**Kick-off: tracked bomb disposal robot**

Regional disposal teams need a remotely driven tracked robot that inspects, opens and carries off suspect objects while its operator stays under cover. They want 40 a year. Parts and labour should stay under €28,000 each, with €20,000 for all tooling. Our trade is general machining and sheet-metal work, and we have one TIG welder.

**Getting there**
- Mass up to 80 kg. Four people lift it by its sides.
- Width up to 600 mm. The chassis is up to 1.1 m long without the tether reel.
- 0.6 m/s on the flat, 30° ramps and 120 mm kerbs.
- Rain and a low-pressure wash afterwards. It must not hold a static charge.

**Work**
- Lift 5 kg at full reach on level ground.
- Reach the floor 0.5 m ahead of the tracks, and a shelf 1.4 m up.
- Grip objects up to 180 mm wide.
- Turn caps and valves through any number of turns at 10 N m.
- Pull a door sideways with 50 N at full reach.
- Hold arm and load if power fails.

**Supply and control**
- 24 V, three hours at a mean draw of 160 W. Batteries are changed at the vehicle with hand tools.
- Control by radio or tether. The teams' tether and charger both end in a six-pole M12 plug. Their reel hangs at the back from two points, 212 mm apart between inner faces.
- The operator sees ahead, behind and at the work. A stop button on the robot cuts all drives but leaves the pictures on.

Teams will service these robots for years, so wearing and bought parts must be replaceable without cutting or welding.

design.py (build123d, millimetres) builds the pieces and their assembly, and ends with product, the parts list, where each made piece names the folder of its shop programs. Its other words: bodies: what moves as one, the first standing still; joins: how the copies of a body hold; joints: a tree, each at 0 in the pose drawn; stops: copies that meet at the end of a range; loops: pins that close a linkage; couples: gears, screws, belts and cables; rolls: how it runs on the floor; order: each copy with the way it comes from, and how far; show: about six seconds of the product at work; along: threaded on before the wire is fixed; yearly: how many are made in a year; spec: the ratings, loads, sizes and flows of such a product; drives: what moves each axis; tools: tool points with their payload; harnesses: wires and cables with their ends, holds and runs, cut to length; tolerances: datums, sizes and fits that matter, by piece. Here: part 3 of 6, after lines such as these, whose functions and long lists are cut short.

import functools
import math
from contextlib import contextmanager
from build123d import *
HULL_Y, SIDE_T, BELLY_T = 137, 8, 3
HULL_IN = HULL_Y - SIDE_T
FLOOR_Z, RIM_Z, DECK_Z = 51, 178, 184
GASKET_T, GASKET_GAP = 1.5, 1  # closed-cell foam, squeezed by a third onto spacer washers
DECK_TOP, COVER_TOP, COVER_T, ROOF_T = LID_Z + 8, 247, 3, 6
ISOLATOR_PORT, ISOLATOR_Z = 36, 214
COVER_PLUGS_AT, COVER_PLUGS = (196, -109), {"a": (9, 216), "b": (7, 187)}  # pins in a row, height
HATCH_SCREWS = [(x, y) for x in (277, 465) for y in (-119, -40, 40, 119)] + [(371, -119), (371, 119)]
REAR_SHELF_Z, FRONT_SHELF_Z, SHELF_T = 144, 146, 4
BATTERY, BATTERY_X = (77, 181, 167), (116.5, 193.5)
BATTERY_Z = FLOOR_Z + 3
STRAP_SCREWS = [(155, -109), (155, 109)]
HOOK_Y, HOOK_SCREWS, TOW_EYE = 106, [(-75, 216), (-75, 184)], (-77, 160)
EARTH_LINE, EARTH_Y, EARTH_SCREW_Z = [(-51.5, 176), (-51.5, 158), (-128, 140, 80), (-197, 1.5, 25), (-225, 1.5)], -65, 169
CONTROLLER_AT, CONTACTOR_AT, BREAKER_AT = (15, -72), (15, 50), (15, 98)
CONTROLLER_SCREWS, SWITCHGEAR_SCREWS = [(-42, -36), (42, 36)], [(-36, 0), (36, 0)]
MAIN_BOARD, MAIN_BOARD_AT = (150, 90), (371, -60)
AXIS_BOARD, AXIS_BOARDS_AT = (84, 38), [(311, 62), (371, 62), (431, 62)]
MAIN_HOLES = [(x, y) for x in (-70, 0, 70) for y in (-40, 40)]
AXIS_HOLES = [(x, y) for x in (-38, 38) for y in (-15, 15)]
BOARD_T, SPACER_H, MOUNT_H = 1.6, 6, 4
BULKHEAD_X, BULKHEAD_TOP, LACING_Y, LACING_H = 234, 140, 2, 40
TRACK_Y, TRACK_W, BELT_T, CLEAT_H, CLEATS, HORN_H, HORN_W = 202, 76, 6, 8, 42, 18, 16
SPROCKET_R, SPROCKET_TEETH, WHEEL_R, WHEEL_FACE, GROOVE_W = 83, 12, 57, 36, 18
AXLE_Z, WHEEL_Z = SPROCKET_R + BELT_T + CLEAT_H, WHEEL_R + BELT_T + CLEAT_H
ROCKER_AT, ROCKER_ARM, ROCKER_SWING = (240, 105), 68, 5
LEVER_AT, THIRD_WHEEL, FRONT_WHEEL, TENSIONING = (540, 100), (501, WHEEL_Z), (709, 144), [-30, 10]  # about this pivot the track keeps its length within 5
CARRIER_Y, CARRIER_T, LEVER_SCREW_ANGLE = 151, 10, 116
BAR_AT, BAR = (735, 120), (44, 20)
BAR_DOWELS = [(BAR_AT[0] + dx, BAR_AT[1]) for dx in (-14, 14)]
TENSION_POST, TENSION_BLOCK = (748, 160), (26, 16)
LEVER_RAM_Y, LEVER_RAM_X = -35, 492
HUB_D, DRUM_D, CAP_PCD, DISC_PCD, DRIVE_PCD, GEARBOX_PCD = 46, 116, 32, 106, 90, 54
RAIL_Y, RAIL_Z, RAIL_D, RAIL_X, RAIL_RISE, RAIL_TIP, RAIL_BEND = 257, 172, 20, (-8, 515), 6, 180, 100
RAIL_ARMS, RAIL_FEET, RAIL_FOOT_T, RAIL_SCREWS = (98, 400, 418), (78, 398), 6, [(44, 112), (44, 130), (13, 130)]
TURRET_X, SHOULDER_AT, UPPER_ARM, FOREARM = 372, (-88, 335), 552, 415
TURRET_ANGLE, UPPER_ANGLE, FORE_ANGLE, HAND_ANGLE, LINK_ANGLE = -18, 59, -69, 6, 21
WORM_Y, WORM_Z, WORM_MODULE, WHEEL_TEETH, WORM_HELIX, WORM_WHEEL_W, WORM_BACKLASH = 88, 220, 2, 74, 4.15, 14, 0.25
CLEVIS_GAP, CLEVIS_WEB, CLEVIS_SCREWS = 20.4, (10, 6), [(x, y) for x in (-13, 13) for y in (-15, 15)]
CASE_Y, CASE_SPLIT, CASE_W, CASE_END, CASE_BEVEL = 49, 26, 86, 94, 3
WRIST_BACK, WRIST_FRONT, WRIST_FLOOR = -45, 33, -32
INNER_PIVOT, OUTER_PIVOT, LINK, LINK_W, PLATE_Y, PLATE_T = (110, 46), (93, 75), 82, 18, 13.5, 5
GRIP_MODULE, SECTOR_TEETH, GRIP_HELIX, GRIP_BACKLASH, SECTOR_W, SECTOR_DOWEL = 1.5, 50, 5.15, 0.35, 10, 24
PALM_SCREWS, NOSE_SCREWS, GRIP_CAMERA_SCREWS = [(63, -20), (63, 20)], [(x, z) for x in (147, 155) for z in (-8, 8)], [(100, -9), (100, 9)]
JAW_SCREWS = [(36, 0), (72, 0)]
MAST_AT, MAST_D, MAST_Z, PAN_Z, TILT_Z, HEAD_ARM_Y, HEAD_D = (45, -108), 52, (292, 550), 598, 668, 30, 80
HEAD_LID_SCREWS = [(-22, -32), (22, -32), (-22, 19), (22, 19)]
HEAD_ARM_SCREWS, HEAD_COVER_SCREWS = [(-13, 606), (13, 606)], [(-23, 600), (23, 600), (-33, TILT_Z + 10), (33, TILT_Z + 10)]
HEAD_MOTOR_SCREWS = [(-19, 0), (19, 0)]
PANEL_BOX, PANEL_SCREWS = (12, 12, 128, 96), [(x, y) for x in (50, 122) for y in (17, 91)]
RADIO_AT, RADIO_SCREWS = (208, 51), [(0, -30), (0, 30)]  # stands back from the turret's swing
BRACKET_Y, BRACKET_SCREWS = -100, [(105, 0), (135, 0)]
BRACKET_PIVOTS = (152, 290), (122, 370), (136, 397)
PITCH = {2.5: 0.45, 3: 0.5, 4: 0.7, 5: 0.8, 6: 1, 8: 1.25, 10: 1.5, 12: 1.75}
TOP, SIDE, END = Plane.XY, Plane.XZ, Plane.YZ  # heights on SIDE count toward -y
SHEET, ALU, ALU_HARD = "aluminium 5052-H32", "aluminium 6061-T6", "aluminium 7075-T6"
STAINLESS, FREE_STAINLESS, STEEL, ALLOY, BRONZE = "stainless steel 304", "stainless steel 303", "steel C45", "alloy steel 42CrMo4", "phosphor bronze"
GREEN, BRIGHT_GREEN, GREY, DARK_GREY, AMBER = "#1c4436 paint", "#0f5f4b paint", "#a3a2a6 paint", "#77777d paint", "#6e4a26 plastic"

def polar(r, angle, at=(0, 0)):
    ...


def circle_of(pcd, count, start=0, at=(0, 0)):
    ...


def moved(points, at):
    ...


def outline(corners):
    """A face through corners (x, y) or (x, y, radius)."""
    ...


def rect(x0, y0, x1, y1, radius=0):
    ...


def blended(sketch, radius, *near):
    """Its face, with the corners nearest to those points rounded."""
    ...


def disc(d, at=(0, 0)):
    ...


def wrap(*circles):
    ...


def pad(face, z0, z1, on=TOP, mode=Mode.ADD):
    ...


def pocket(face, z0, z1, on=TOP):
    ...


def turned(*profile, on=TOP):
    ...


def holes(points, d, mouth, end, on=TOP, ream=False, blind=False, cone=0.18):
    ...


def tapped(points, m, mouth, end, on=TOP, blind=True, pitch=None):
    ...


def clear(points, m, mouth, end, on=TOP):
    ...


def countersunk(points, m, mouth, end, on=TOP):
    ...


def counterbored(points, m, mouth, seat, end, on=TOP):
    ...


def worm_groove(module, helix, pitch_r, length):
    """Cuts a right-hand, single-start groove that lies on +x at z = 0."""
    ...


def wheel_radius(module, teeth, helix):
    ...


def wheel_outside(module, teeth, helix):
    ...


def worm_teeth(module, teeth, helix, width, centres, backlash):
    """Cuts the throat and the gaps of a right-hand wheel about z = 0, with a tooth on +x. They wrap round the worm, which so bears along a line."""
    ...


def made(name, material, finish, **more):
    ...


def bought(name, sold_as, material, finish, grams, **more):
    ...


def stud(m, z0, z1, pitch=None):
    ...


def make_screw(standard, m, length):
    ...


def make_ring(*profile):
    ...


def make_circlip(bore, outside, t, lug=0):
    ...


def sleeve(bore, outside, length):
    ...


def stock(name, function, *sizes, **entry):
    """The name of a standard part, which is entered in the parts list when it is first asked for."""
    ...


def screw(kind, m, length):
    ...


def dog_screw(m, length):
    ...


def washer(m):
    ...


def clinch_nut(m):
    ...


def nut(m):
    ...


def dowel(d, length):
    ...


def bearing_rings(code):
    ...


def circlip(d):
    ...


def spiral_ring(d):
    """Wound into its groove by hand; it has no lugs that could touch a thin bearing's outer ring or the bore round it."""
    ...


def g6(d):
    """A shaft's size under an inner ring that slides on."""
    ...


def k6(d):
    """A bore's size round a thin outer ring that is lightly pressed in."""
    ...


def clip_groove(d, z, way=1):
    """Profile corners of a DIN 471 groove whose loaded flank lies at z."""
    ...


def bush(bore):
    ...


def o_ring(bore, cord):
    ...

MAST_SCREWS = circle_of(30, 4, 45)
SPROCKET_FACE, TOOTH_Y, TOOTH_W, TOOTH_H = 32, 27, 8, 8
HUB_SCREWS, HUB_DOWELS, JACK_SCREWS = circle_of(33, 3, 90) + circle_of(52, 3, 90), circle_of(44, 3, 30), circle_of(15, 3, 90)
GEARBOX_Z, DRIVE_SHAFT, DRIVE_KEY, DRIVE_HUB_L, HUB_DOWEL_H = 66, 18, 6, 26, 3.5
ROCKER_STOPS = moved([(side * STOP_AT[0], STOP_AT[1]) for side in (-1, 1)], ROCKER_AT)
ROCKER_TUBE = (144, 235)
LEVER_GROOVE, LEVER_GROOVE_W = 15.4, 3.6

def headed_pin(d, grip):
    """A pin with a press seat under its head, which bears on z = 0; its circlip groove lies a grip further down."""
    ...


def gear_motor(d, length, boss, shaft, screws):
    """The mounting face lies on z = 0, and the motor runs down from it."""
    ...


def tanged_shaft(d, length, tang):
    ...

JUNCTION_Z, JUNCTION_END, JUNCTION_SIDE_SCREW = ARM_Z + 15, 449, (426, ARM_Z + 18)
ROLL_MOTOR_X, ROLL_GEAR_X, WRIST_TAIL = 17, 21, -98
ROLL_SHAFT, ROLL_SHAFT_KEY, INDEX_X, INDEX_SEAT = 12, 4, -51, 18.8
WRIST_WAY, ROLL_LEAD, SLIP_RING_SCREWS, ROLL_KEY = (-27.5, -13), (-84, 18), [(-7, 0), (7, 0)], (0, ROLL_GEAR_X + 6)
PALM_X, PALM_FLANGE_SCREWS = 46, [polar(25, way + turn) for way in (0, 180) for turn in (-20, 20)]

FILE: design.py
@made("Roll spindle", ALU_HARD, "aluminium")
def make_roll_spindle():
    with BuildPart() as spindle:
        turned((34, INDEX_X - 4, 0.5), (g6(40), INDEX_X - 4, 0.5), *clip_groove(g6(40), WRIST_BACK, -1), (g6(40), ROLL_GEAR_X), (42.05, ROLL_GEAR_X, 0.3), (42.05, 32),
               (45, 32, 0.3), (45, 39), (58, 39, 0.5), (58, PALM_X, 0.5), (34, PALM_X, 0.5))
        tapped(PALM_FLANGE_SCREWS, 4, PALM_X, 39, blind=False)
        holes([ROLL_KEY], 4, -21.05, -16.5, SIDE, ream=True)
        holes([(0, INDEX_X)], 3.1, 20, INDEX_SEAT, END, blind=True)  # for the index magnet
    return spindle.part


@made("Spindle plug", "rubber EPDM", "black rubber")
def make_spindle_plug():  # the soft coupling that turns the slip ring's rotor
    with BuildPart() as plug:
        pad(disc(34.8), 0, 5)
        pocket(disc(9.5), 0, 5)
    return plug.part


@bought("Index switch", "potted Hall switch 3.3 V, 10 x 8 x 3.5, with leads", "PA6", "black plastic", 1)
def make_index_switch():  # marks level jaws once a turn
    with BuildPart() as switch:
        pad(rect(INDEX_X - 7, 21.5, INDEX_X + 3, 25), -4, 4)
    return switch.part


SLIP_RING = "capsule slip ring 22 mm, 12 ways, 2 A"


@bought("Slip ring", SLIP_RING, "ABS", "black plastic", 22)
def make_slip_ring():
    with BuildPart() as stator:
        turned((0, WRIST_TAIL + 3), (22, WRIST_TAIL + 3), (22, -62, 1), (10.2, -62), (10.2, -72), (0, -72))
        tapped(SLIP_RING_SCREWS, 3, WRIST_TAIL + 3, WRIST_TAIL + 10)
    return stator.part


@bought("Slip ring rotor", SLIP_RING, "ABS", "black plastic", 5)
def make_slip_ring_rotor():
    return make_ring((0, -72), (10, -72), (10, -44, 0.5), (0, -44))


# ---------------------------------------------------------------- gripper

GRIP_MOTOR_X, GRIP_MOTOR_SCREWS, PALM_END, PALM_WAY, NOSE_X = 52, [(0, -11.5), (0, 11.5)], 70, (-23, 0), 142
GRIP_MOTOR = "planetary gear motor 28 mm, 24 V, 30 W, 55 rpm, 3.6 N m, two-channel Hall encoder"


@bought("Grip motor", GRIP_MOTOR, "steel", "steel", 230)
def make_grip_motor():
    return gear_motor(28, 72, 14, 8, GRIP_MOTOR_SCREWS)


@bought("Grip motor shaft", GRIP_MOTOR, "steel", "steel", 9)
def make_grip_motor_shaft():
    return tanged_shaft(8, 10, 4)


@made("Palm", ALU, "aluminium")
def make_palm():
    with BuildPart() as palm:
        pad(disc(58), PALM_X, 55, END)
        pad(rect(-PLATE_Y, -25, PLATE_Y, 25, 2), 55, PALM_END, END)
        pocket(disc(34), PALM_X, GRIP_MOTOR_X, END)
        pocket(wrap((*PALM_WAY, 3.2), (0, 0, 3.2)), PALM_X, GRIP_MOTOR_X, END)  # the camera's wires
        pocket(disc(14), GRIP_MOTOR_X, GRIP_MOTOR_X + 2.5, END)
        holes([(0, 0)], 12, GRIP_MOTOR_X + 2.5, PALM_END, END, ream=True)
        tapped([PALM_WAY], 6, 55, GRIP_MOTOR_X, END, blind=False)
        counterbored(GRIP_MOTOR_SCREWS, 3, PALM_END, 62, GRIP_MOTOR_X, END)
        clear(PALM_FLANGE_SCREWS, 4, PALM_X, 55, END)
        for side in (-1, 1):
            tapped(PALM_SCREWS, 5, side * PLATE_Y, side * (PLATE_Y - 8), SIDE)
    return palm.part


@made("Gripper nose", ALU, "aluminium")
def make_gripper_nose():
    with BuildPart() as nose:
        pad(rect(NOSE_X, -13, 160, 13, 2), -PLATE_Y, PLATE_Y, SIDE)
        pocket(disc(12), NOSE_X, NOSE_X + 9, END)
        for side in (-1, 1):
            tapped(NOSE_SCREWS, 3, side * PLATE_Y, side * (PLATE_Y - 7), SIDE)
    return nose.part


def both_fingers(point):
    return [point, (point[0], -point[1])]


@made("Gripper plate", ALU, GREY)
def make_gripper_plate():
    x, z = OUTER_PIVOT
    with BuildPart() as plate:
        pad(wrap((61.5, -22, 6), (x, -z, 11), (154, -14, 7), (154, 14, 7), (x, z, 11), (61.5, 22, 6)), 0, PLATE_T)
        holes(both_fingers(INNER_PIVOT) + both_fingers(OUTER_PIVOT), 8, PLATE_T, 0, ream=True)
        clear(PALM_SCREWS, 5, PLATE_T, 0)
        countersunk(NOSE_SCREWS, 3, PLATE_T, 0)
        tapped(GRIP_CAMERA_SCREWS, 3, PLATE_T, 0, blind=False)
    return plate.part


GRIP_SHOULDERS = PALM_END + 1.1 - INNER_PIVOT[0], NOSE_X - 1.1 - INNER_PIVOT[0]


@made("Grip worm", ALLOY, "steel")
def make_grip_worm():
    pitch_r = INNER_PIVOT[1] - wheel_radius(GRIP_MODULE, SECTOR_TEETH, GRIP_HELIX)
    tip, (back, front) = round(2 * (pitch_r + GRIP_MODULE), 1), GRIP_SHOULDERS
    with BuildPart() as worm:
        turned((0, -54), (10, -54, 0.5), (10, back), (12.5, back), (12.5, -14), (tip, -14), (tip, 14), (12.5, 14), (12.5, front), (10, front), (10, 40, 0.5), (0, 40))
        pocket(rect(-6, -2, 6, 2), -54, -47.5)
        worm_groove(GRIP_MODULE, GRIP_HELIX, pitch_r, 28)
    return worm.part


GRIP_GEARING = GRIP_MODULE, SECTOR_TEETH, GRIP_HELIX, SECTOR_W, INNER_PIVOT[1], GRIP_BACKLASH
SECTOR_TIP = wheel_outside(*GRIP_GEARING[:3])
SECTOR_OUTLINE = [(31, 9, 4), (-6, 9, 6), (-44, -7), (-44, -44), (26, -44), (14, -18, 5), (31, -9, 4)]
SECTOR_PHASES = {"Upper sector": -90 - LINK_ANGLE, "Lower sector": -90 - LINK_ANGLE + 180 / SECTOR_TEETH}


def sector(phase):
    """A tooth lies on +x, and the link at that angle behind it. The throated teeth bear 280 MPa at 28 N m, or 390 on one alone."""
    half = SECTOR_W / 2
    with BuildPart() as wheel:
        turned((0, -half), (SECTOR_TIP, -half), (SECTOR_TIP, half), (0, half))
        worm_teeth(*GRIP_GEARING)
        pad(Rot(0, 0, -phase) * outline(SECTOR_OUTLINE), -half - 1, half + 1, mode=Mode.INTERSECT)
        holes([(0, 0)], 8, half, -half, ream=True)
        holes([polar(SECTOR_DOWEL, -phase)], 6, half, -half, ream=True)
    return wheel.part


@made("Upper sector", BRONZE, "bronze")
def make_upper_sector():
    return sector(SECTOR_PHASES["Upper sector"])


@made("Lower sector", BRONZE, "bronze")
def make_lower_sector():  # half a tooth on, as it meets the worm's other side
    return sector(SECTOR_PHASES["Lower sector"])


GUARD_EDGE = [(NOSE_X - 0.1, 13.1, 2.1), (152, 13.1, 1), (152, 21.5, 2), (102, 37.5, 6), (99, 44, 2), (66.5, 44, 2), (66.5, 32, 4), (PALM_END + 0.1, 28, 4)]


@made("Worm guard", "acetal (POM)", "grey plastic")
def make_worm_guard():  # two of them shut the worm and both meshes in a room packed with grease; their slots scrape the sectors clean
    with BuildPart() as guard:
        pad(outline(GUARD_EDGE + [(x, -z, r) for x, z, r in GUARD_EDGE[::-1]]), 0, PLATE_Y)
        pocket(rect(PALM_END, -10.3, NOSE_X, 10.3), 0, 10.3)
        for pivot in both_fingers(INNER_PIVOT):
            pocket(disc(SECTOR_TIP + 0.5, pivot), 0, SECTOR_W / 2 + 0.2)
    return guard.part


def link_bar(t):
    pad(wrap((0, 0, LINK_W / 2), (LINK, 0, LINK_W / 2)), -t / 2, t / 2)
    holes([(0, 0), (LINK, 0)], 8, t / 2, -t / 2, ream=True)


@made("Inner link", ALU_HARD, "aluminium")
def make_inner_link():
    with BuildPart() as link:
        link_bar(8)
        holes([(SECTOR_DOWEL, 0)], 6, 4, -4, ream=True)
    return link.part


@made("Outer link", ALU_HARD, "aluminium")
def make_outer_link():
    with BuildPart() as link:
        link_bar(26)
        pocket(rect(10, -9, LINK - 10, 9, 5.5), -LINK_W / 2, LINK_W / 2, SIDE)
    return link.part


FINGER_PINS = [(0, 0), (OUTER_PIVOT[0] - INNER_PIVOT[0], OUTER_PIVOT[1] - INNER_PIVOT[1])]
FINGER_Y, JAW_Z, JAW_X, JAW_T, PAD_W, PAD_Z = PLATE_Y + PLATE_T, -12.5, (6, 114), 8, 28, -5.5


@made("Finger", ALU_HARD, GREEN)
def make_finger():
    with BuildPart() as finger:
        pad(outline([(-4, JAW_Z, 6), (108, JAW_Z), (108, JAW_Z + 5, 1), (-18, 42, 10), (-31, 30, 8)]), -FINGER_Y, FINGER_Y, SIDE)
        pocket(rect(-45, -PLATE_Y, 18, PLATE_Y, 6.5), JAW_Z, 45)
        pocket(rect(0, -PLATE_Y, 86, PLATE_Y, 6.5), JAW_Z + 5, 45)
        holes(FINGER_PINS, 8, FINGER_Y, -FINGER_Y, SIDE, ream=True)
        clear(JAW_SCREWS, 4, JAW_Z, JAW_Z + 5)
    return finger.part


JAW_GROOVES, JAW_GROOVE_DEPTH = range(18, 108, 7), 2.3


@made("Jaw", ALU_HARD, "aluminium")
def make_jaw():
    """Two toothed rims, which bite once the pad between them has given half a millimetre."""
    (back, front), depth = JAW_X, JAW_GROOVE_DEPTH
    with BuildPart() as jaw:
        pad(rect(back, -18, front, 18, 2), -JAW_T, 0)
        pocket(rect(back, -PAD_W / 2, front, PAD_W / 2), -JAW_T, PAD_Z)
        for x in JAW_GROOVES:
            pocket(outline([(x - depth, -JAW_T), (x + depth, -JAW_T), (x, depth - JAW_T)]), -18, 18, SIDE)
        tapped(JAW_SCREWS, 4, 0, PAD_Z, blind=False)
    return jaw.part


@made("Jaw pad", "rubber NBR", "black rubber")
def make_jaw_pad():
    with BuildPart() as rubber:
        pad(rect(JAW_X[0], 0.2 - PAD_W / 2, JAW_X[1], PAD_W / 2 - 0.2, 2), PAD_Z - 3, PAD_Z)
    return rubber.part


@made("Link pin", FREE_STAINLESS, "stainless steel")
def make_link_pin():
    return headed_pin(8, 2 * FINGER_Y)


GRIP_CAMERA_X, GRIP_CAMERA_H, GRIP_CAMERA_FOOT, GRIP_CAMERA_LEAD = (106, 158), 22, 4, (124, 7)


@made("Grip camera housing", ALU, "#1f5a34 paint")
def make_grip_camera_housing():
    back, front = GRIP_CAMERA_X
    with BuildPart() as housing:
        pad(rect(back, -22, front, 22, 3), 0, 38)
        pad(blended(rect(back, -22, front, 22, 3) + rect(back - 11, -14, back + 6, 14, 3), 4.2, (back, -14), (back, 14)), 0, GRIP_CAMERA_FOOT)
        pocket(rect(back + 3, -18, front - 10, 18, 5), 0, 35)
        holes([(0, GRIP_CAMERA_H)], 19.1, front, front - 11, END)
        holes([GRIP_CAMERA_LEAD], 6, -22, -18, SIDE)
        clear(GRIP_CAMERA_SCREWS, 3, GRIP_CAMERA_FOOT, 0)
    return housing.part


@bought("Camera pad", "self-adhesive rubber pad 24 x 18 x 1", "rubber", "black rubber", 0.5)
def make_camera_pad():
    with BuildPart() as rubber:
        pad(rect(-12, -9, 12, 9, 1), 0, 1)
    return rubber.part


@bought("Camera gland", "brass cable gland M6 with a long sleeve, for 2.5 mm", "brass", "brass", 11, threads=stud(6, 0, -3))
def make_camera_gland():
    return make_ring((2.5, -3), (6, -3), (6, 0), (8.6, 0), (8.6, 9, 0.4), (7, 9), (7, 11), (8, 11), (8, 30, 1), (2.5, 30))


# ---------------------------------------------------------------- mast

FOOT_TOP = MAST_Z[0] + 10  # reaches into the tube, where an O-ring shuts off the clamp's slit


@made("Mast foot", ALU, "aluminium")
def make_mast_foot():
    top = FOOT_TOP - COVER_TOP
    with BuildPart() as foot:
        turned((16, 0, 1), (50, 0), (50, 4, 0.5), (41, 4), (41, 9), (48, 9), (48, 21), (42, 21), (42, 25), (40, 25), (40, top, 1), (16, top, 1))
        tapped(MAST_SCREWS, 5, 0, 11)
    return foot.part


CLAMP_Z, CLAMP_SCREWS, CLAMP_ANGLE = COVER_TOP + 25, [(36, 11), (36, 33)], 110
CROSS_SLIT, CLAMP_SET_SCREW = (16, 21), Plane((0, 0, 11), z_dir=(*polar(1, 160), 0))


@made("Mast clamp", ALU, GREY)
def make_mast_clamp():
    with BuildPart() as clamp:
        pad(blended(disc(59) + rect(0, -11, 43, 11, 2), 4.2, (27, -11), (27, 11)), 0, 44)
        pocket(disc(40), 0, 44)
        pocket(disc(MAST_D), MAST_Z[0] - CLAMP_Z, 44)
        pocket(rect(0, -1, 44, 1), 0, 44)
        pocket(rect(CROSS_SLIT[0], -30, 44, 30), CROSS_SLIT[1], CROSS_SLIT[1] + 2)  # lets each screw close its own bore
        tapped([(0, 0)], 4, 29.5, 19.5, CLAMP_SET_SCREW, blind=False)
        clear(CLAMP_SCREWS, 5, -11, -1, SIDE)
        tapped(CLAMP_SCREWS, 5, 11, 1, SIDE, blind=False)
    return clamp.part

@bought("Band clamp", "two-bolt band clamp 48 x 8", STAINLESS, "stainless steel", 14)
def make_band_clamp():
    with BuildPart() as clamp:
        pad(disc(49.6), 0, 8)
        for x in (-27, 27):
            pad(disc(6, (x, 4)), -7, 7, SIDE)
        pocket(disc(48), 0, 8)
    return clamp.part


@made("Mast tube", ALU, GREEN)
def make_mast_tube():
    with BuildPart() as tube:
        turned(*sleeve(MAST_D - 4, MAST_D, MAST_Z[1] - MAST_Z[0]))
    return tube.part


def trunnion(z):
    """Profile corners from a head bearing's outer face at z: circlip groove, then the stub that the gear motor turns."""
    return *clip_groove(g6(20), z), (g6(20), z + 2.6, 0.3), (11.96, z + 2.6), (11.96, z + 18, 0.4), (8, z + 18, 0.5)


@made("Mast collar", ALU, "aluminium")
def make_mast_collar():
    top = MAST_Z[1]
    with BuildPart() as collar:
        turned((40, top - 15), (MAST_D - 4.1, top - 15, 1), (MAST_D - 4.1, top), (50, top), (50, top + 3), (43, top + 3), (43, top + 7), (48, top + 7), (48, top + 15, 0.5), (43, top + 15), (43, top + 23, 0.5),
               (22, top + 23), (22, top + 25), (g6(20), top + 25), *trunnion(PAN_Z - 3), (8, top), (40, top))
        pocket(rect(5.2, -7, 8, 7), PAN_Z, PAN_Z + 15)
    return collar.part


HEAD_TOP, HEAD_WAY = 625, (0, 616)


@made("Head base", ALU, GREEN)
def make_head_base():
    neck = MAST_Z[1] + 24
    with BuildPart() as base:
        pad(outline([(-21, -40), (21, -40), (27, -34), (27, HEAD_ARM_Y), (-27, HEAD_ARM_Y), (-27, -34)]), PAN_Z - 3, HEAD_TOP)
        pad(rect(-23, -23, 23, 23, 6), neck, PAN_Z - 3)
        pocket(rect(-17, -36, 17, 20, 3.5), PAN_Z, HEAD_TOP)
        pocket(rect(-24, -26, 24, 13, 4), PAN_Z, HEAD_TOP)
        pocket(disc(25), neck, PAN_Z)
        pocket(disc(k6(27)), neck, neck + 5)
        pocket(disc(k6(27)), PAN_Z - 7, PAN_Z)
        tapped(HEAD_MOTOR_SCREWS, 3, PAN_Z, PAN_Z - 7)
        tapped(HEAD_LID_SCREWS, 3, HEAD_TOP, HEAD_TOP - 7)
        tapped(HEAD_ARM_SCREWS, 4, -HEAD_ARM_Y, -19, SIDE, blind=False)
        holes([HEAD_WAY], 10, -HEAD_ARM_Y, -19, SIDE)
    return base.part


@made("Head lid", SHEET, GREEN)
def make_head_lid():
    with BuildPart() as lid:
        pad(outline([(-21, -40), (21, -40), (27, -34), (27, HEAD_ARM_Y - 0.3), (-27, HEAD_ARM_Y - 0.3), (-27, -34)]), 0, 2)
        clear(HEAD_LID_SCREWS, 3, 2, 0)
    return lid.part


def keyhole(z0, z1):
    pad(blended(disc(HEAD_D, (0, TILT_Z)) + rect(-27, PAN_Z - 3, 27, TILT_Z), 6.5, (-27, TILT_Z - 30), (27, TILT_Z - 30)), z0, z1)


@made("Head arm", ALU, GREEN)
def make_head_arm():
    """The face toward the drum lies on z = 0."""
    axis = (0, TILT_Z)
    with BuildPart() as arm:
        keyhole(-40, 0)
        pocket(outline([(-18, 600, 4.5), (18, 600, 4.5), (24, 630, 5), (24, TILT_Z + 22, 8), (-24, TILT_Z + 22, 8), (-24, 630, 5)]), -40, -15)
        pocket(disc(25, axis), -15, 0)
        pocket(disc(k6(27), axis), -4, 0)
        pocket(disc(k6(27), axis), -15, -8)
        tapped(moved(HEAD_MOTOR_SCREWS, axis), 3, -15, -8)
        tapped(HEAD_COVER_SCREWS, 3, -40, -33)
        clear(HEAD_ARM_SCREWS, 4, 0, -15)
        holes([HEAD_WAY], 10, 0, -15)
    return arm.part


@made("Head arm cover", SHEET, GREEN)
def make_head_arm_cover():
    with BuildPart() as cover:
        keyhole(0, 2)
        clear(HEAD_COVER_SCREWS, 3, 2, 0)
    return cover.part


HEAD_MOTOR = "worm gear motor 24 V, 5 W, 450 to 1, 7 rpm, 1 N m, hollow output 12, absolute magnetic angle sensor 3.3 V"


@bought("Head motor", HEAD_MOTOR, "zinc and steel", "steel", 70)
def make_head_motor():
    with BuildPart() as motor:
        pad(rect(-14, -14, 14, 14, 3), 0, 16)
        pad(rect(-22.5, -4, 22.5, 4, 3), 0, 3)
        pad(disc(15, (6, 8)), 14, 34, SIDE)
        pocket(disc(16.1), 0, 16)
        pocket(disc(22.2), 4.97, 11.03)
        clear(HEAD_MOTOR_SCREWS, 3, 3, 0)
    return motor.part


@bought("Head motor output", HEAD_MOTOR, "brass", "brass", 10)
def make_head_motor_output():
    with BuildPart() as output:
        turned((12, 0.2), (16, 0.2), (16, 5), (22, 5), (22, 11), (16, 11), (16, 15), (12, 15))
        pad(rect(5.23, -4, 6.5, 4), 0.2, 15)
    return output.part


DRUM_FACE, HEAD_DRUM_SCREWS, ZOOM_SCREWS, WINDOW_Z, WINDOW_SEAT = -7, circle_of(72, 4, 45), [(-20, 0), (20, 0)], -39, 34


@made("Drum hub", ALU, GREEN)
def make_drum_hub():
    """Along the tilt axis, with the head arm's face at z = 0."""
    with BuildPart() as hub:
        turned((8, DRUM_FACE - 2, 1), (64.9, DRUM_FACE - 2, 0.5), (64.9, DRUM_FACE), (HEAD_D, DRUM_FACE), (HEAD_D, -1, 0.5), (22, -1), (22, 0), (g6(20), 0), *trunnion(12))
        pocket(rect(5.2, -7, 8, 7), 15, 30)
        countersunk(HEAD_DRUM_SCREWS, 3, -1, DRUM_FACE)
        countersunk(ZOOM_SCREWS, 3, -1, DRUM_FACE - 2)
    return hub.part


@made("Camera drum", ALU, GREEN)
def make_camera_drum():
    with BuildPart() as drum:
        turned((0, -72), (HEAD_D, -72, 1), (HEAD_D, DRUM_FACE), (65, DRUM_FACE, 0.5), (65, -69), (0, -69))
        pocket(disc(32, (0, WINDOW_Z)), WINDOW_SEAT, 41, END)
        holes([(0, WINDOW_Z)], 25, WINDOW_SEAT, 29, END)
        tapped(HEAD_DRUM_SCREWS, 3, DRUM_FACE, DRUM_FACE - 7)
    return drum.part


@made("Window bezel", STAINLESS, "stainless steel")
def make_window_bezel():
    with BuildPart() as bezel:
        pad(disc(31.8) - disc(25), 0, 1)
    return bezel.part


@bought("Zoom camera", "zoom block camera 10x, 12 V, 3 W, composite video", "aluminium", "black plastic", 130)
def make_zoom_camera():
    with BuildPart() as camera:
        pad(rect(-25, -18, 24, 18, 3), WINDOW_Z - 18, WINDOW_Z + 16)
        pad(disc(22, (0, WINDOW_Z)), 24, 29, END)
        for at in ZOOM_SCREWS:
            pad(disc(7, at), WINDOW_Z + 16, DRUM_FACE - 2)
        tapped(ZOOM_SCREWS, 3, DRUM_FACE - 2, DRUM_FACE - 9)
    return camera.part


# ---------------------------------------------------------------- on the cover

PANEL_Z, PANEL_TOP = COVER_TOP + 15, COVER_TOP + 31
REAR_CAMERA_Y, STOP_Y, MASTER_AT, TETHER_X, VENT_AT = 36, 70, (62, 70), 92, (54, PANEL_TOP - 9)


@made("Panel box", ALU, GREEN)
def make_panel_box():
    x0, y0, x1, y1 = PANEL_BOX
    with BuildPart() as box:
        pad(rect(*PANEL_BOX, 5), COVER_TOP, PANEL_TOP)
        pocket(rect(x0 + 6, y0 + 10, x1 - 6, y1 - 10, 5), COVER_TOP, PANEL_TOP - 4)
        holes([(REAR_CAMERA_Y, PANEL_Z)], 19.1, x0, x0 + 7, END)
        tapped([(STOP_Y, PANEL_Z)], 16, x0, x0 + 6, END, blind=False, pitch=1)
        tapped([MASTER_AT], 12, PANEL_TOP, PANEL_TOP - 4, blind=False, pitch=1)
        tapped([(TETHER_X, PANEL_Z)], 12, -y1, 10 - y1, SIDE, blind=False, pitch=1)
        holes([VENT_AT], 6, x1, x1 - 7, END)  # the hull breathes here
        tapped(PANEL_SCREWS, 4, COVER_TOP, COVER_TOP + 8)
    return box.part


@bought("Stop button", "latching emergency stop button 16 mm, 1 NC, 24 V 3 A, IP67", "PA6", "black plastic", 20, threads=stud(16, 0, -6, 1))
def make_stop_button():
    return make_ring((0, -24), (14, -24), (14, -6), (16, -6), (16, 0), (20, 0), (20, 5), (11, 5), (11, 13), (25, 13, 1), (25, 24, 4), (0, 24))


@bought("Master switch", "sealed toggle switch 12 mm, 24 V 6 A", "brass", "black rubber", 18, threads=stud(12, 0, -4, 1))
def make_master_switch():
    return make_ring((0, -14), (10.5, -14), (10.5, -4), (12, -4), (12, 0), (17, 0), (17, 4), (9, 7), (5, 20, 1), (0, 20))


@bought("Tether socket", "M12 panel socket, 6 pins, 2 A, with cap", "brass", "chrome", 22, threads=stud(12, 0, -10, 1))
def make_tether_socket():  # takes the tether or the charger
    return make_ring((0, -12), (10, -12), (10, -10), (12, -10), (12, 0), (18, 0), (18, 4), (15, 4), (15, 15, 1), (0, 15))


AERIAL_AT = (0, 11)


@bought("Radio", "sealed radio modem and video transmitter, 12 V, 8 W", "aluminium", GREEN, 380)
def make_radio():
    with BuildPart() as radio:
        pad(rect(-16, -41, 16, 41, 3), 0, 93)
        pad(disc(14, (0, 34)), 41, 44, SIDE)
        tapped(RADIO_SCREWS, 4, 0, 8)
        tapped([AERIAL_AT], 6, 41, 34, SIDE)
    return radio.part


@bought("Aerial", "folding rubber whip aerial, 255 mm", "ABS", "black rubber", 45, threads=stud(6, 0, -6))
def make_aerial():
    with BuildPart() as aerial:
        turned((0, -6), (6, -6), (6, 0), (14, 0), (14, 36, 2), (0, 36))
        turned((0, -255), (7, -255, 1), (12, -60), (12, 0), (0, 0), on=Plane((0, 0, 27), z_dir=(1, 0, 0)))
    return aerial.part


@made("Bracket foot", "PA12", "black plastic")
def make_bracket_foot():
    x, z = BRACKET_PIVOTS[0]
    with BuildPart() as foot:
        pad(outline([(92, COVER_TOP), (164, COVER_TOP), (164, 279, 3), (116, 279, 4), (114, 257, 3), (92, 257, 3)]), -20, 20, SIDE)
        pad(wrap((x, z, 9), (x, 270, 9)), -14, -6, SIDE)
        clear([(x, z)], 5, -6, -14, SIDE)
        counterbored(BRACKET_SCREWS, 4, 279, COVER_TOP + 6, COVER_TOP)
    return foot.part


@made("Bracket arm", "PA12", "black plastic")
def make_bracket_arm():
    (x0, z0), (x1, z1) = BRACKET_PIVOTS[:2]
    with BuildPart() as arm:
        pad(wrap((x0, z0, 9), (x0 - 2, 308, 9)), -6, 6, SIDE)
        pad(wrap((x0 - 2, 308, 9), (114, 343, 11)), -6, 6, SIDE)
        pad(disc(22, (114, 343)), -12, 12, SIDE)
        pad(wrap((0, z1, 8), (0, 345, 8)), x1 - 8, x1, END)
        clear([(x0, z0)], 5, 6, -6, SIDE)
        clear([(0, z1)], 5, x1 - 8, x1, END)
    return arm.part


@made("Bracket link", "PA12", "black plastic")
def make_bracket_link():
    (x1, z1), (x2, z2) = BRACKET_PIVOTS[1:]
    with BuildPart() as link:
        pad(wrap((0, z1, 8), (0, z1 + 12, 8)), x1, x1 + 8, END)
        pad(wrap((x1 + 6, z1 + 15, 5), (x2, z2, 7.5)), -6, 6, SIDE)
        clear([(0, z1)], 5, x1, x1 + 8, END)
        clear([(x2, z2)], 5, 6, -6, SIDE)
    return link.part


@bought("Action camera", "action camera with its own cell, in a sealed case", "PC", "#3a3438 plastic", 150)
def make_action_camera():
    x, z = BRACKET_PIVOTS[2]
    with BuildPart() as camera:
        pad(rect(-31, z + 10, 31, z + 55, 5), x - 8, x + 17, END)
        pad(disc(22, (14, z + 40)), x + 17, x + 21, END)
        pad(wrap((x, z, 7.5), (x, z + 12, 7.5)), -14, -6, SIDE)
        clear([(x, z)], 5, -6, -14, SIDE)
    return camera.part


@bought("Thumb screw", "thumb screw M5 x 26 with a long wing knob", "steel", "black plastic", 9, threads=stud(5, 0, -26))
def make_thumb_screw():
    with BuildPart() as thumb:
        turned((0, -26), (5, -26, 0.5), (5, 0), (11, 0), (9, 22), (0, 22))
        pad(outline([(-4, 14), (4, 14), (11, 30, 2), (-11, 30, 2)]), -3, 3, SIDE)
    return thumb.part


# ---------------------------------------------------------------- supply and boards

BATTERY_POSTS, CONTROLLER_POSTS = [(-26, -76), (-26, 76)], [(27, 30), (27, -13)]  # plus, minus
CONTROLLER_H, CONTROLLER_PLUGS, SWITCHGEAR_H, POST_X = 24, (-24, 4), 42, 18


def post_threads(points, z):
    return [{"male": True, "d": 5, "pitch": PITCH[5], "from": [*at, z + 2], "to": [*at, z + 12]} for at in points]


def post(at, z):
    pad(disc(12, at), z, z + 2)
    pad(disc(5, at), z + 2, z + 12)


@bought("Battery", "sealed LiFePO4 battery 12.8 V 24 Ah, 50 A, with protection board and thermistor, 181 x 77 x 167", "ABS and lithium cells", "black plastic", 3000, threads=post_threads(BATTERY_POSTS, BATTERY[2]))
def make_battery():
    length, width, height = BATTERY
    with BuildPart() as battery:
        pad(rect(-length / 2, -width / 2, length / 2, width / 2, 3), 0, height)
        for x, y in BATTERY_POSTS:
            post((x, y), height)
    return battery.part


@bought("Track controller", "two-channel brushless motor controller 24 V, 2 x 30 A, CAN, brake outputs, built-in tilt sensor", "aluminium", "black paint", 330, threads=post_threads(CONTROLLER_POSTS, CONTROLLER_H))
def make_track_controller():
    with BuildPart() as controller:
        pad(rect(-47, -41, 47, 41, 3), 0, 4)
        pad(rect(-36, -41, 36, 41, 3), 4, CONTROLLER_H)
        for x, y in [(0, -31), *((x, y) for x in CONTROLLER_PLUGS for y in (1, 27))]:
            pad(rect(x - 10.5, y - 5, x + 10.5, y + 5), CONTROLLER_H, CONTROLLER_H + 2)
        for at in CONTROLLER_POSTS:
            post(at, CONTROLLER_H)
        clear(CONTROLLER_SCREWS, 4, 4, 0)
    return controller.part


def switchgear(width, socket=False, lever=False):
    with BuildPart() as unit:
        pad(rect(-42, -8, 42, 8, 4), 0, 4)
        pad(rect(-29, -width / 2, 29, width / 2, 4), 0, SWITCHGEAR_H)
        for x in (-POST_X, POST_X):
            post((x, 0), SWITCHGEAR_H)
        if socket:
            pad(rect(POST_X - 6, 10, POST_X + 6, 22), width / 2, width / 2 + 2, SIDE)
        if lever:
            pad(wrap((0, SWITCHGEAR_H, 8), (0, ISOLATOR_Z - REAR_SHELF_Z, 4)), -width / 2, 10 - width / 2, SIDE)
        clear(SWITCHGEAR_SCREWS, 4, 4, 0)
    return unit.part


POST_THREADS = post_threads([(-POST_X, 0), (POST_X, 0)], SWITCHGEAR_H)


@bought("Contactor", "dc contactor box, 24 V coil 4 W, 100 A, M5 studs, taps fused 5 A and 20 A", "PA6 and copper", "black plastic", 190, threads=POST_THREADS)
def make_contactor():
    return switchgear(40, socket=True)


@bought("Circuit breaker", "isolating circuit breaker 48 V 40 A with hand lever, M5 studs", "PA6 and copper", "black plastic", 120, threads=POST_THREADS)
def make_circuit_breaker():
    return switchgear(36, lever=True)


@bought("Terminal boot", "push-on insulating boot for an M5 stud and its ring terminal", "rubber EPDM", "black rubber", 2)
def make_terminal_boot():
    with BuildPart() as boot:
        pad(wrap((0, 0, 8.5), (7, 0, 7)), 0, 13.5)
        pocket(wrap((0, 0, 7), (20, 0, 4.5)), 0, 9.4)
        pocket(disc(4.7), 9.4, 12)
    return boot.part


BUS_POSTS = moved([CONTACTOR_AT, BREAKER_AT], (-POST_X, 0))


@made("Bus bar", "copper", "copper")
def make_bus_bar():
    with BuildPart() as bar:
        pad(wrap(*((*at, 7) for at in BUS_POSTS)), 0, 2)
        clear(BUS_POSTS, 5, 2, 0)
    return bar.part


def bare_board(size, screws):
    with BuildPart() as board:
        pad(rect(-size[0] / 2, -size[1] / 2, size[0] / 2, size[1] / 2), 0, BOARD_T)
        holes(screws, 3.2, BOARD_T, 0)
    return board.part


@made("Main board", "FR4", "green plastic")
def make_main_board():
    return bare_board(MAIN_BOARD, MAIN_HOLES)


@made("Axis board", "FR4", "green plastic")
def make_axis_board():
    return bare_board(AXIS_BOARD, AXIS_HOLES)


@made("Hand board", "FR4", "green plastic")
def make_hand_board():  # an axis board for the roll and grip motors, their encoders and the gripper's camera
    return bare_board(AXIS_BOARD, AXIS_HOLES)


@made("Forearm board", "FR4", "green plastic")
def make_forearm_board():  # an axis board with the current limits of elbow and wrist
    return bare_board(AXIS_BOARD, AXIS_HOLES)


@made("Head board", "FR4", "green plastic")
def make_head_board():  # an axis board with the current limits of the pan and tilt motors
    return bare_board(AXIS_BOARD, AXIS_HOLES)


# ---------------------------------------------------------------- assembly: places, bodies, joins and order
# Screws without a lock nut get medium threadlocker, which also seals the threads and heads of those that run into the hull; it is not listed as a join

PLACES, BODIES, JOINS, JOINTS, STOPS, COUPLES, LOOPS = {}, {"hull": []}, [], [], [], [], []
ORDER = []
benches = [ORDER]
UP, DOWN, AHEAD, ASTERN, LEFT, RIGHT = (0, 0, 1), (0, 0, -1), (1, 0, 0), (-1, 0, 0), (0, 1, 0), (0, -1, 0)
HOME, FLIP = Location(), Rot(180, 0, 0)
ON_SIDE, ON_END = Location(SIDE), Location(END)


def point(frame, *at):
    return tuple(round(v, 3) for v in (frame * Pos(*at)).position) if at else point(frame, 0, 0, 0)


def way(frame, along=UP):
    return tuple(round(v, 6) for v in (frame * Pos(*along)).position - frame.position)


def lift(z):
    return Pos(0, 0, z)


def spin(angle):
    return Rot(0, 0, angle)


def pitched(at, angle):
    return Pos(at[0], 0, at[1]) * Rot(0, -angle, 0)


def outward(side, at, y):
    """A place on the right (-1) or left (1) whose z points away from the middle plane."""
    return Pos(at[0], side * y, at[1]) * Rot(-90 * side, 0, 0)


def upright(side, y, t):
    """The place of a plate drawn from the right, whose inner face lies y from the middle plane."""
    return Pos(0, side * y + t * (side > 0), 0) * ON_SIDE


def place(name, at, body):
    PLACES.setdefault(name, []).append(at)
    copy = f"{name}-{len(PLACES[name])}"
    BODIES.setdefault(body, []).append(copy)
    return copy


def route(coming, travel):
    """A way in: its length, or that length and the further moves outward."""
    if isinstance(travel, list):
        return {"path": [[travel[0] * v for v in coming], *travel[1:]]}
    return {"from": coming, "travel": travel}


def step(copies, coming, travel=120):
    benches[-1].append({"put": list(copies), **(route(coming, travel) if benches[-1] else {})})


def fit(name, at, body, coming=UP, travel=120, **joins):
    """Places a copy, which comes from that way in its own frame, and joins it to the copies named."""
    copy = place(name, at, body)
    step([copy], way(at, coming), travel)
    for kind, others in joins.items():
        JOINS.extend([copy, other, kind] for other in ([others] if isinstance(others, str) else others))
    return copy


def fit_all(name, frame, points, z, body, under=False, travel=70, **joins):
    """Like fasteners at points of a frame, from above or from under it."""
    places = [frame * Pos(x, y, z) * (FLIP if under else HOME) for x, y in points]
    copies = [place(name, at, body) for at in places]
    step(copies, way(places[0]), travel)
    JOINS.extend([copy, other, kind] for kind, other in joins.items() for copy in copies)
    return copies


def fit_unit(parts, coming, travel=120):
    """The parts (name, place, body) of one bought unit."""
    copies = [place(*part) for part in parts]
    step(copies, way(parts[0][1], coming), travel)
    return copies


def fit_bearing(code, at, inner_body, outer_body, coming=UP, shaft=None, seat=None, travel=120):
    inner, outer = fit_unit([(ring, at, body) for ring, body in zip(bearing_rings(code), (inner_body, outer_body))], coming, travel)
    JOINS.extend([ring, other, "press"] for ring, other in ((inner, shaft), (outer, seat)) if other)
    return inner, outer


@contextmanager
def bench(name, coming, travel=200, **more):
    """What is fitted inside is built aside, and then goes on as one."""
    benches.append([])
    yield
    steps = benches.pop()
    first = not benches[-1]
    benches[-1].append({"group": name, "steps": steps})
    benches[-1].append({"put": ["@" + name]} if first else {"put": ["@" + name], **route(coming, travel), **more})


def hinge(name, on, frame, limits=None, moves=None, **more):
    JOINTS.append({"name": name, "type": "hinge", "on": on, "moves": moves or name, "at": point(frame), "axis": way(frame), **({"range": limits} if limits else {}), **more})


def couple(follows, drive, ratio, follower, driver, **more):
    COUPLES.append({"follows": follows, "drive": drive, "ratio": ratio, "between": [follower, driver], **more})


TURRET_AXIS = Pos(TURRET_X, 0, 0)
TURRET = TURRET_AXIS * spin(TURRET_ANGLE)
UPPER = TURRET * pitched(SHOULDER_AT, UPPER_ANGLE)
FORE = UPPER * pitched((UPPER_ARM, 0), FORE_ANGLE - UPPER_ANGLE)
HAND = FORE * pitched((FOREARM, 0), HAND_ANGLE - FORE_ANGLE)
ELBOW_CASE, WRIST_CASE = (FORE * Pos(x, -CASE_Y, 0) * ON_SIDE for x in (0, FOREARM))
ELBOW_SOCKET, ROLL = UPPER * ON_END * Pos(0, JUNCTION_Z, JUNCTION_END), HAND * ON_END
WORM = Location(Plane((TURRET_X, -WORM_Y, WORM_Z), x_dir=LEFT, z_dir=AHEAD))
MAST = Pos(*MAST_AT, 0)
BAY, UNDERSIDE = lift(FRONT_SHELF_Z) * FLIP, lift(FLOOR_Z - BELLY_T) * FLIP
TILT = MAST * Pos(0, HEAD_ARM_Y, TILT_Z) * Rot(-90, 0, 0)
SIDES = {-1: "right", 1: "left"}


def build_hull():
    """TIG welded, then drilled and reamed in line, then painted."""
    belly = fit("Belly", HOME, "hull")
    fit_all(clinch_nut(4), HOME, HATCH_SCREWS, FLOOR_Z, "hull", press=belly)
    fit_all(clinch_nut(5), ON_END, [(EARTH_Y, EARTH_SCREW_Z)], -47, "hull", travel=[30, (0, 0, 80)], press=belly)
    with bench("battery tray", UP):
        tray = fit("Battery tray", HOME, "hull", weld=belly)
        fit_all(clinch_nut(5), HOME, STRAP_SCREWS, 77, "hull", True, press=tray)
    across = [belly, fit("Bulkhead", Pos(BULKHEAD_X, 0, 0) * ON_END, "hull", LEFT, 200, weld=belly), fit("Power shelf", HOME, "hull", UP, 200, weld=belly)]
    right = fit("Side plate", upright(-1, HULL_IN, SIDE_T), "hull", weld=across)
    fit("Plug bracket", Pos(COVER_PLUGS_AT[0], 0, 0) * ON_END, "hull", LEFT, weld=right)
    with bench("board shelf", UP):
        shelf = fit("Board shelf", BAY, "hull", weld=right)
        fit("Lacing bar", BAY * Pos(0, LACING_Y + 1.5, 0) * ON_SIDE, "hull", LEFT, weld=shelf)
    tube = fit("Cross tube", outward(1, LEVER_AT, -HULL_IN), "hull", travel=280, weld=right)
    plates = [right, fit("Side plate", upright(1, HULL_IN, SIDE_T), "hull", DOWN, weld=[*across, shelf, tube])]
    lugs = [fit("Hook lug", upright(side, HOOK_Y - SIDE_T, SIDE_T), "hull", ASTERN, weld=belly) for side in SIDES]
    fit("Deck frame", HOME, "hull", weld=[belly, *plates, *lugs])
    for side, plate in zip(SIDES, plates):
        fit(bush(20), outward(side, LEVER_AT, HULL_Y), "hull", press=plate)
        for at in ROCKER_STOPS:
            fit("Rocker stop", outward(side, at, HULL_Y), "hull")
        fit("Rocker axle", outward(side, ROCKER_AT, HULL_Y), "hull")
        fit(nut(12), outward(side, ROCKER_AT, HULL_IN) * FLIP, "hull", travel=[17, (-25, 0, 0), (0, 0, 150)])


def fit_gasket(name, face, screws, host):
    """The lid is screwed down onto washers that are stuck in the gasket's holes."""
    fit(name, face, "hull", glue=host)
    fit_all(washer(5), face, screws, 0, "hull", glue=host)


def close_belly():
    fit_gasket("Hatch gasket", UNDERSIDE, HATCH_SCREWS, "Belly-1")
    fit("Belly hatch", UNDERSIDE * lift(GASKET_GAP), "hull")
    fit_all(screw("Countersunk", 4, 10), UNDERSIDE, HATCH_SCREWS, GASKET_GAP + BELLY_T, "hull")


def build_tail():
    for side in SIDES:
        fit("Reel hook", upright(side, HOOK_Y, 5), "hull", ASTERN)
        fit_all(screw("Cap", 6, 22), ON_SIDE, HOOK_SCREWS, -side * (HOOK_Y + 5), "hull", side > 0)
        fit_all(nut(6), ON_SIDE, HOOK_SCREWS, -side * (HOOK_Y - SIDE_T), "hull", side < 0)
        fit("Tow eye", outward(side, TOW_EYE, HOOK_Y + 5), "hull", travel=[20, (-100, 0, 0)])
    fit("Earthing strap", Pos(0, EARTH_Y, 0), "hull", ASTERN)
    for name, x in (("Strap clip", -53), (screw("Button", 5, 12), -55)):
        fit_all(name, ON_END, [(EARTH_Y, EARTH_SCREW_Z)], x, "hull", True)


def build_track_drive(side):
    name = f"{SIDES[side]} sprocket"
    seat, middle = outward(side, (0, AXLE_Z), HULL_Y), outward(side, (0, AXLE_Z), TRACK_Y)
    with bench(f"{SIDES[side]} drive", way(seat), 260):
        housing = fit("Drive housing", seat, "hull")
        fit(o_ring(75, 2), seat * lift(0.75), "hull", DOWN)
        fit_unit([("Track motor", seat * lift(GEARBOX_Z), "hull"), ("Track motor shaft", seat * lift(GEARBOX_Z), name)], DOWN)
        fit_all(screw("Countersunk", 5, 20), seat, circle_of(GEARBOX_PCD, 4, 45), 79, "hull")
    fit_all(screw("Cap", 5, 14), seat, circle_of(DRIVE_PCD, 6), 6, "hull", travel=100)
    with bench(name, way(seat)):
        drum = fit("Sprocket drum", middle, name)
        for half in (HOME, FLIP):
            fit("Sprocket tyre", middle * half, name)
        fit_bearing("6814", middle * lift(-32), "hull", name, DOWN, seat=drum)
        fit("Sprocket ring", middle * FLIP * lift(SPROCKET_FACE), name)
        fit_all(screw("Countersunk", 5, 12), middle * FLIP, circle_of(DISC_PCD, 6), SPROCKET_FACE + 4, name)
        fit("Sprocket spacer", middle * lift(-22), "hull")
        fit_bearing("6814", middle * lift(-2), "hull", name, seat=drum)
    fit(spiral_ring(70), seat * lift(73), "hull", snap=housing)
    with bench(f"{SIDES[side]} disc", way(seat)):
        hub = fit("Drive hub", middle * lift(SPROCKET_FACE - DRIVE_HUB_L), name)
        fit_all(dowel(5, 12), middle, HUB_DOWELS, SPROCKET_FACE + HUB_DOWEL_H - 12, name, press=hub)
        fit("Sprocket disc", middle * lift(32), name)
        fit_all(screw("Countersunk", 4, 16), middle, HUB_SCREWS, 39, name)
        fit_all(screw("Set", 3, 5), middle, JACK_SCREWS, SPROCKET_FACE + 5, name)
    fit_all(screw("Countersunk", 5, 12), middle, circle_of(DISC_PCD, 6), SPROCKET_FACE + 4, name)
    hinge(name, "hull", outward(1, (0, AXLE_Z), side * TRACK_Y))


AXLES, WHEELS = {}, {side: [] for side in SIDES}


def fit_axle(side, at, carrier):
    AXLES[side, at] = fit("Stub axle", outward(side, at, CARRIER_Y + CARRIER_T), carrier)
    fit(nut(10), outward(side, at, CARRIER_Y) * FLIP, carrier)


def build_wheel(side, at, carrier):
    name, middle = f"{SIDES[side]} wheel {len(WHEELS[side]) + 1}", outward(side, at, TRACK_Y)
    bore_clip = stock("Bore circlip 35", make_circlip, 31, 37, 1.5, bought="bore circlip DIN 472 35 x 1.5", material="spring steel", finish="blackened steel", flexible=True)
    with bench(name, way(middle)):
        hub = fit("Wheel hub", middle, name)
        tyres = [fit("Wheel tyre", middle * half, name, glue=hub) for half in (HOME, FLIP)]
        fit_bearing("6202", middle * lift(11), carrier, name, DOWN, seat=hub)
        fit("Bearing spacer", middle * lift(-15), carrier, DOWN)
        fit_bearing("6202", middle * lift(-26), carrier, name, DOWN, seat=hub)
        fit(bore_clip, middle * lift(-27.5), name, DOWN, snap=hub)
    fit(circlip(15), middle * lift(22), carrier, snap=AXLES[side, at])
    fit("Wheel cap", middle * lift(WHEEL_FACE), name)
    fit_all(screw("Countersunk", 4, 10), middle, circle_of(CAP_PCD, 3, 30), WHEEL_FACE + 3, name)
    hinge(name, carrier, outward(1, at, side * TRACK_Y))
    WHEELS[side].append((name, tyres))


def build_rocker(side):
    name, pivot = f"{SIDES[side]} rocker", outward(side, ROCKER_AT, 0)
    axles = [(ROCKER_AT[0] + arm, WHEEL_Z) for arm in (-ROCKER_ARM, ROCKER_ARM)]
    with bench(name, way(pivot)):
        plate = fit("Rocker", upright(side, CARRIER_Y, CARRIER_T) * Pos(*ROCKER_AT), name)
        tube = fit("Rocker tube", pivot * lift(ROCKER_TUBE[0]), name, weld=plate)
        fit(bush(16), pivot * lift(ROCKER_TUBE[0]) * FLIP, name, press=tube)
        fit(bush(16), pivot * lift(ROCKER_TUBE[1]), name, press=tube)
        for at in axles:
            fit_axle(side, at, name)
    fit("Rocker cap", pivot * lift(HULL_Y + 99.2) * spin(45), "hull")
    hinge(name, "hull", outward(1, ROCKER_AT, side * TRACK_Y), [-ROCKER_SWING, ROCKER_SWING], holds_by="load")  # the ground rocks it
    STOPS.extend({"joint": name, "at": swing, "between": [plate, f"Rocker stop-{k + side}"]} for k, swing in ((2, ROCKER_SWING), (3, -ROCKER_SWING)))
    for at in axles:
        build_wheel(side, at, name)


def fit_tensioner(side, lever):
    """The draw bolt pulls the front axle along its slot and stays as its stop; the nut then clamps it."""
    body, bolt_body = f"{SIDES[side]} tensioner", f"{SIDES[side]} draw bolt"
    fit("Tension post", outward(side, TENSION_POST, CARRIER_Y) * FLIP * spin(90), "track lever", press=lever)
    AXLES[side, FRONT_WHEEL] = fit("Front axle", outward(side, FRONT_WHEEL, CARRIER_Y + CARRIER_T), body)
    block = fit("Tension block", upright(side, CARRIER_Y - TENSION_BLOCK[1], TENSION_BLOCK[1]) * Pos(*FRONT_WHEEL), body, (0, 0, side))
    fit(nut(12), outward(side, FRONT_WHEEL, CARRIER_Y - TENSION_BLOCK[1]) * FLIP, body)
    head = Pos(TENSION_POST[0] + 9, side * (CARRIER_Y - TENSION_BLOCK[1] / 2), TENSION_POST[1]) * ON_END
    draw_bolt = stock("Draw bolt", make_screw, "ISO4762", 8, 80, bought="fully threaded socket cap screw M8 x 80", material=STAINLESS, finish="stainless steel", threads=stud(8, 0, -80))
    collar = fit("Draw bolt nut", head * lift(-18.1) * FLIP, bolt_body, (0, -1, 0))
    bolt = fit(draw_bolt, head, bolt_body, glue=collar)
    JOINTS.append({"name": body, "type": "slide", "on": "track lever", "moves": body, "at": point(outward(side, FRONT_WHEEL, CARRIER_Y + CARRIER_T / 2)), "axis": AHEAD, "holds_by": [block, lever]})
    hinge(bolt_body, "track lever", head, [-360 * x / PITCH[8] for x in TENSIONING[::-1]])
    couple(body, bolt_body, -PITCH[8] / 360, block, bolt)


def build_levers():
    body, frame = "track lever", Pos(BAR_AT[0], 0, BAR_AT[1])
    shaft = fit("Lever shaft", outward(1, LEVER_AT, 0), body, travel=340)
    hinge(body, "hull", outward(1, LEVER_AT, 0), [0, 24])
    for side in SIDES:
        fit("Lever spacer", outward(side, LEVER_AT, HULL_Y + 1.8), body)
        with bench(f"{SIDES[side]} lever", (0, side, 0)):
            fit_tensioner(side, fit("Track lever", upright(side, CARRIER_Y, CARRIER_T), body))
            fit_axle(side, THIRD_WHEEL, body)
        fit(dog_screw(5, 16), Pos(0, side * (CARRIER_Y + CARRIER_T / 2), 0) * pitched(LEVER_AT, LEVER_SCREW_ANGLE - 90) * lift(LEVER_GROOVE / 2 + 15.99), body)
        if side < 0:
            with bench("cross bar", LEFT):
                bar = fit("Cross bar", frame, body)
                for end in SIDES:
                    fit_all(dowel(8, 30), ON_SIDE, BAR_DOWELS, end * (CARRIER_Y - 20), body, end < 0, press=bar)
                fit("Clevis", frame * Pos(0, LEVER_RAM_Y, BAR[1] / 2), body)
                fit_all(screw("Cap", 5, 30), frame, moved(CLEVIS_SCREWS, (0, LEVER_RAM_Y)), -BAR[1] / 2, body, True)
    for side in SIDES:
        fit(screw("Countersunk", 5, 20), outward(side, BAR_AT, CARRIER_Y + CARRIER_T), body)
        build_wheel(side, THIRD_WHEEL, body)
        build_wheel(side, FRONT_WHEEL, f"{SIDES[side]} tensioner")


def build_track(side):
    """The rail drops in behind the wheels; the track is then worked over rail and wheels while the front axle is slid back."""
    with bench(f"{SIDES[side]} rail", (0, side, 0), [2, (0, 0, 200)]):
        rail = fit("Side rail", Pos(0, side * RAIL_Y, RAIL_Z), "hull")
        fit("Rail insert", ON_END * Pos(side * RAIL_Y, RAIL_Z, RAIL_X[0]) * FLIP, "hull", weld=rail)
        arms = [fit("Rail arm", Pos(x + 2, 0, 0) * spin(90 - 90 * side) * ON_END * lift(-2), "hull", RIGHT, weld=rail) for x in RAIL_ARMS]
        for x, held in zip(RAIL_FEET, (arms[:1], arms[1:])):
            fit("Rail foot", upright(side, HULL_Y, RAIL_FOOT_T) * Pos(x, 0), "hull", (0, 0, side), weld=held)
    plug = stock("Tube plug", make_ring, (0, -10), (RAIL_D - 3.92, -10, 1), (RAIL_D - 3.92, 0), (RAIL_D, 0), (RAIL_D, 2, 1), (0, 2), bought="ribbed round tube plug 20 x 2", material="LDPE", finish="grey plastic")
    tip = polar(RAIL_TIP, RAIL_RISE, polar(RAIL_BEND, RAIL_RISE - 90, (RAIL_X[1], RAIL_BEND)))
    fit(plug, Pos(0, side * RAIL_Y, RAIL_Z) * pitched(tip, RAIL_RISE - 90), "hull", travel=30, press=rail)
    fit_all(screw("Cap", 6, 14), ON_SIDE, [p for x in RAIL_FEET for p in moved(RAIL_SCREWS, (x, 0))], -side * (HULL_Y + RAIL_FOOT_T), "hull", side > 0, 140)
    middle = Pos(0, side * TRACK_Y, 0) * ON_SIDE
    carcass, track = (place(name, middle, "hull") for name in ("Track carcass", "Track"))
    JOINS.append([track, carcass, "overmould"])
    ORDER.extend({"put": [layer], "in_place": "wound"} for layer in (carcass, track))  # one endless belt that is bent into place, listed layer by layer
    for k, (name, tyres) in enumerate(WHEELS[side]):  # both halves of the sprocket pull the track
        COUPLES.append({"follows": name, "drive": f"{SIDES[side]} sprocket", "between": [tyres[k % 2], f"Sprocket tyre-{2 + side + k % 2}"], "belt": track})


MAIN = BAY * Pos(*MAIN_BOARD_AT, SPACER_H)
HULL_BOARDS = [BAY * Pos(*at, SPACER_H) * spin(90) for at in AXIS_BOARDS_AT]
BATTERIES = [Pos(x, 0, BATTERY_Z) * spin(turn) for x, turn in zip(BATTERY_X, (0, 180))]
CONTROLLER, CONTACTOR, BREAKER = (Pos(*at, REAR_SHELF_Z) for at in (CONTROLLER_AT, CONTACTOR_AT, BREAKER_AT))
LIVE_POSTS = {  # those that the breaker doesn't cut off: owner, foot of the stud, and the way its cable leaves
    "1+": ("Battery-1", point(BATTERIES[0], *BATTERY_POSTS[0], BATTERY[2]), AHEAD), "1-": ("Battery-1", point(BATTERIES[0], *BATTERY_POSTS[1], BATTERY[2]), (-1, -2, 0)),
    "2+": ("Battery-2", point(BATTERIES[1], *BATTERY_POSTS[0], BATTERY[2]), (-2, 1, 0)), "2-": ("Battery-2", point(BATTERIES[1], *BATTERY_POSTS[1], BATTERY[2]), ASTERN),
    "breaker": ("Circuit breaker-1", point(BREAKER, POST_X, 0, SWITCHGEAR_H), (3, 1, 0))}


def make_tie_mount():
    with BuildPart() as mount:
        pad(rect(-6.5, -6.5, 6.5, 6.5), 0, 1)
        pad(rect(-4, -3, 4, 3), 1, MOUNT_H)
        pocket(rect(-2, -3, 2, 3), 1, MOUNT_H - 1.2)
    return mount.part


def fit_tie_mount(at, host, body="hull", travel=120):
    fit(stock("Tie mount", make_tie_mount, bought="adhesive cable tie mount 13 x 13", material="PA6", finish="black plastic"), at, body, travel=travel, glue=host)
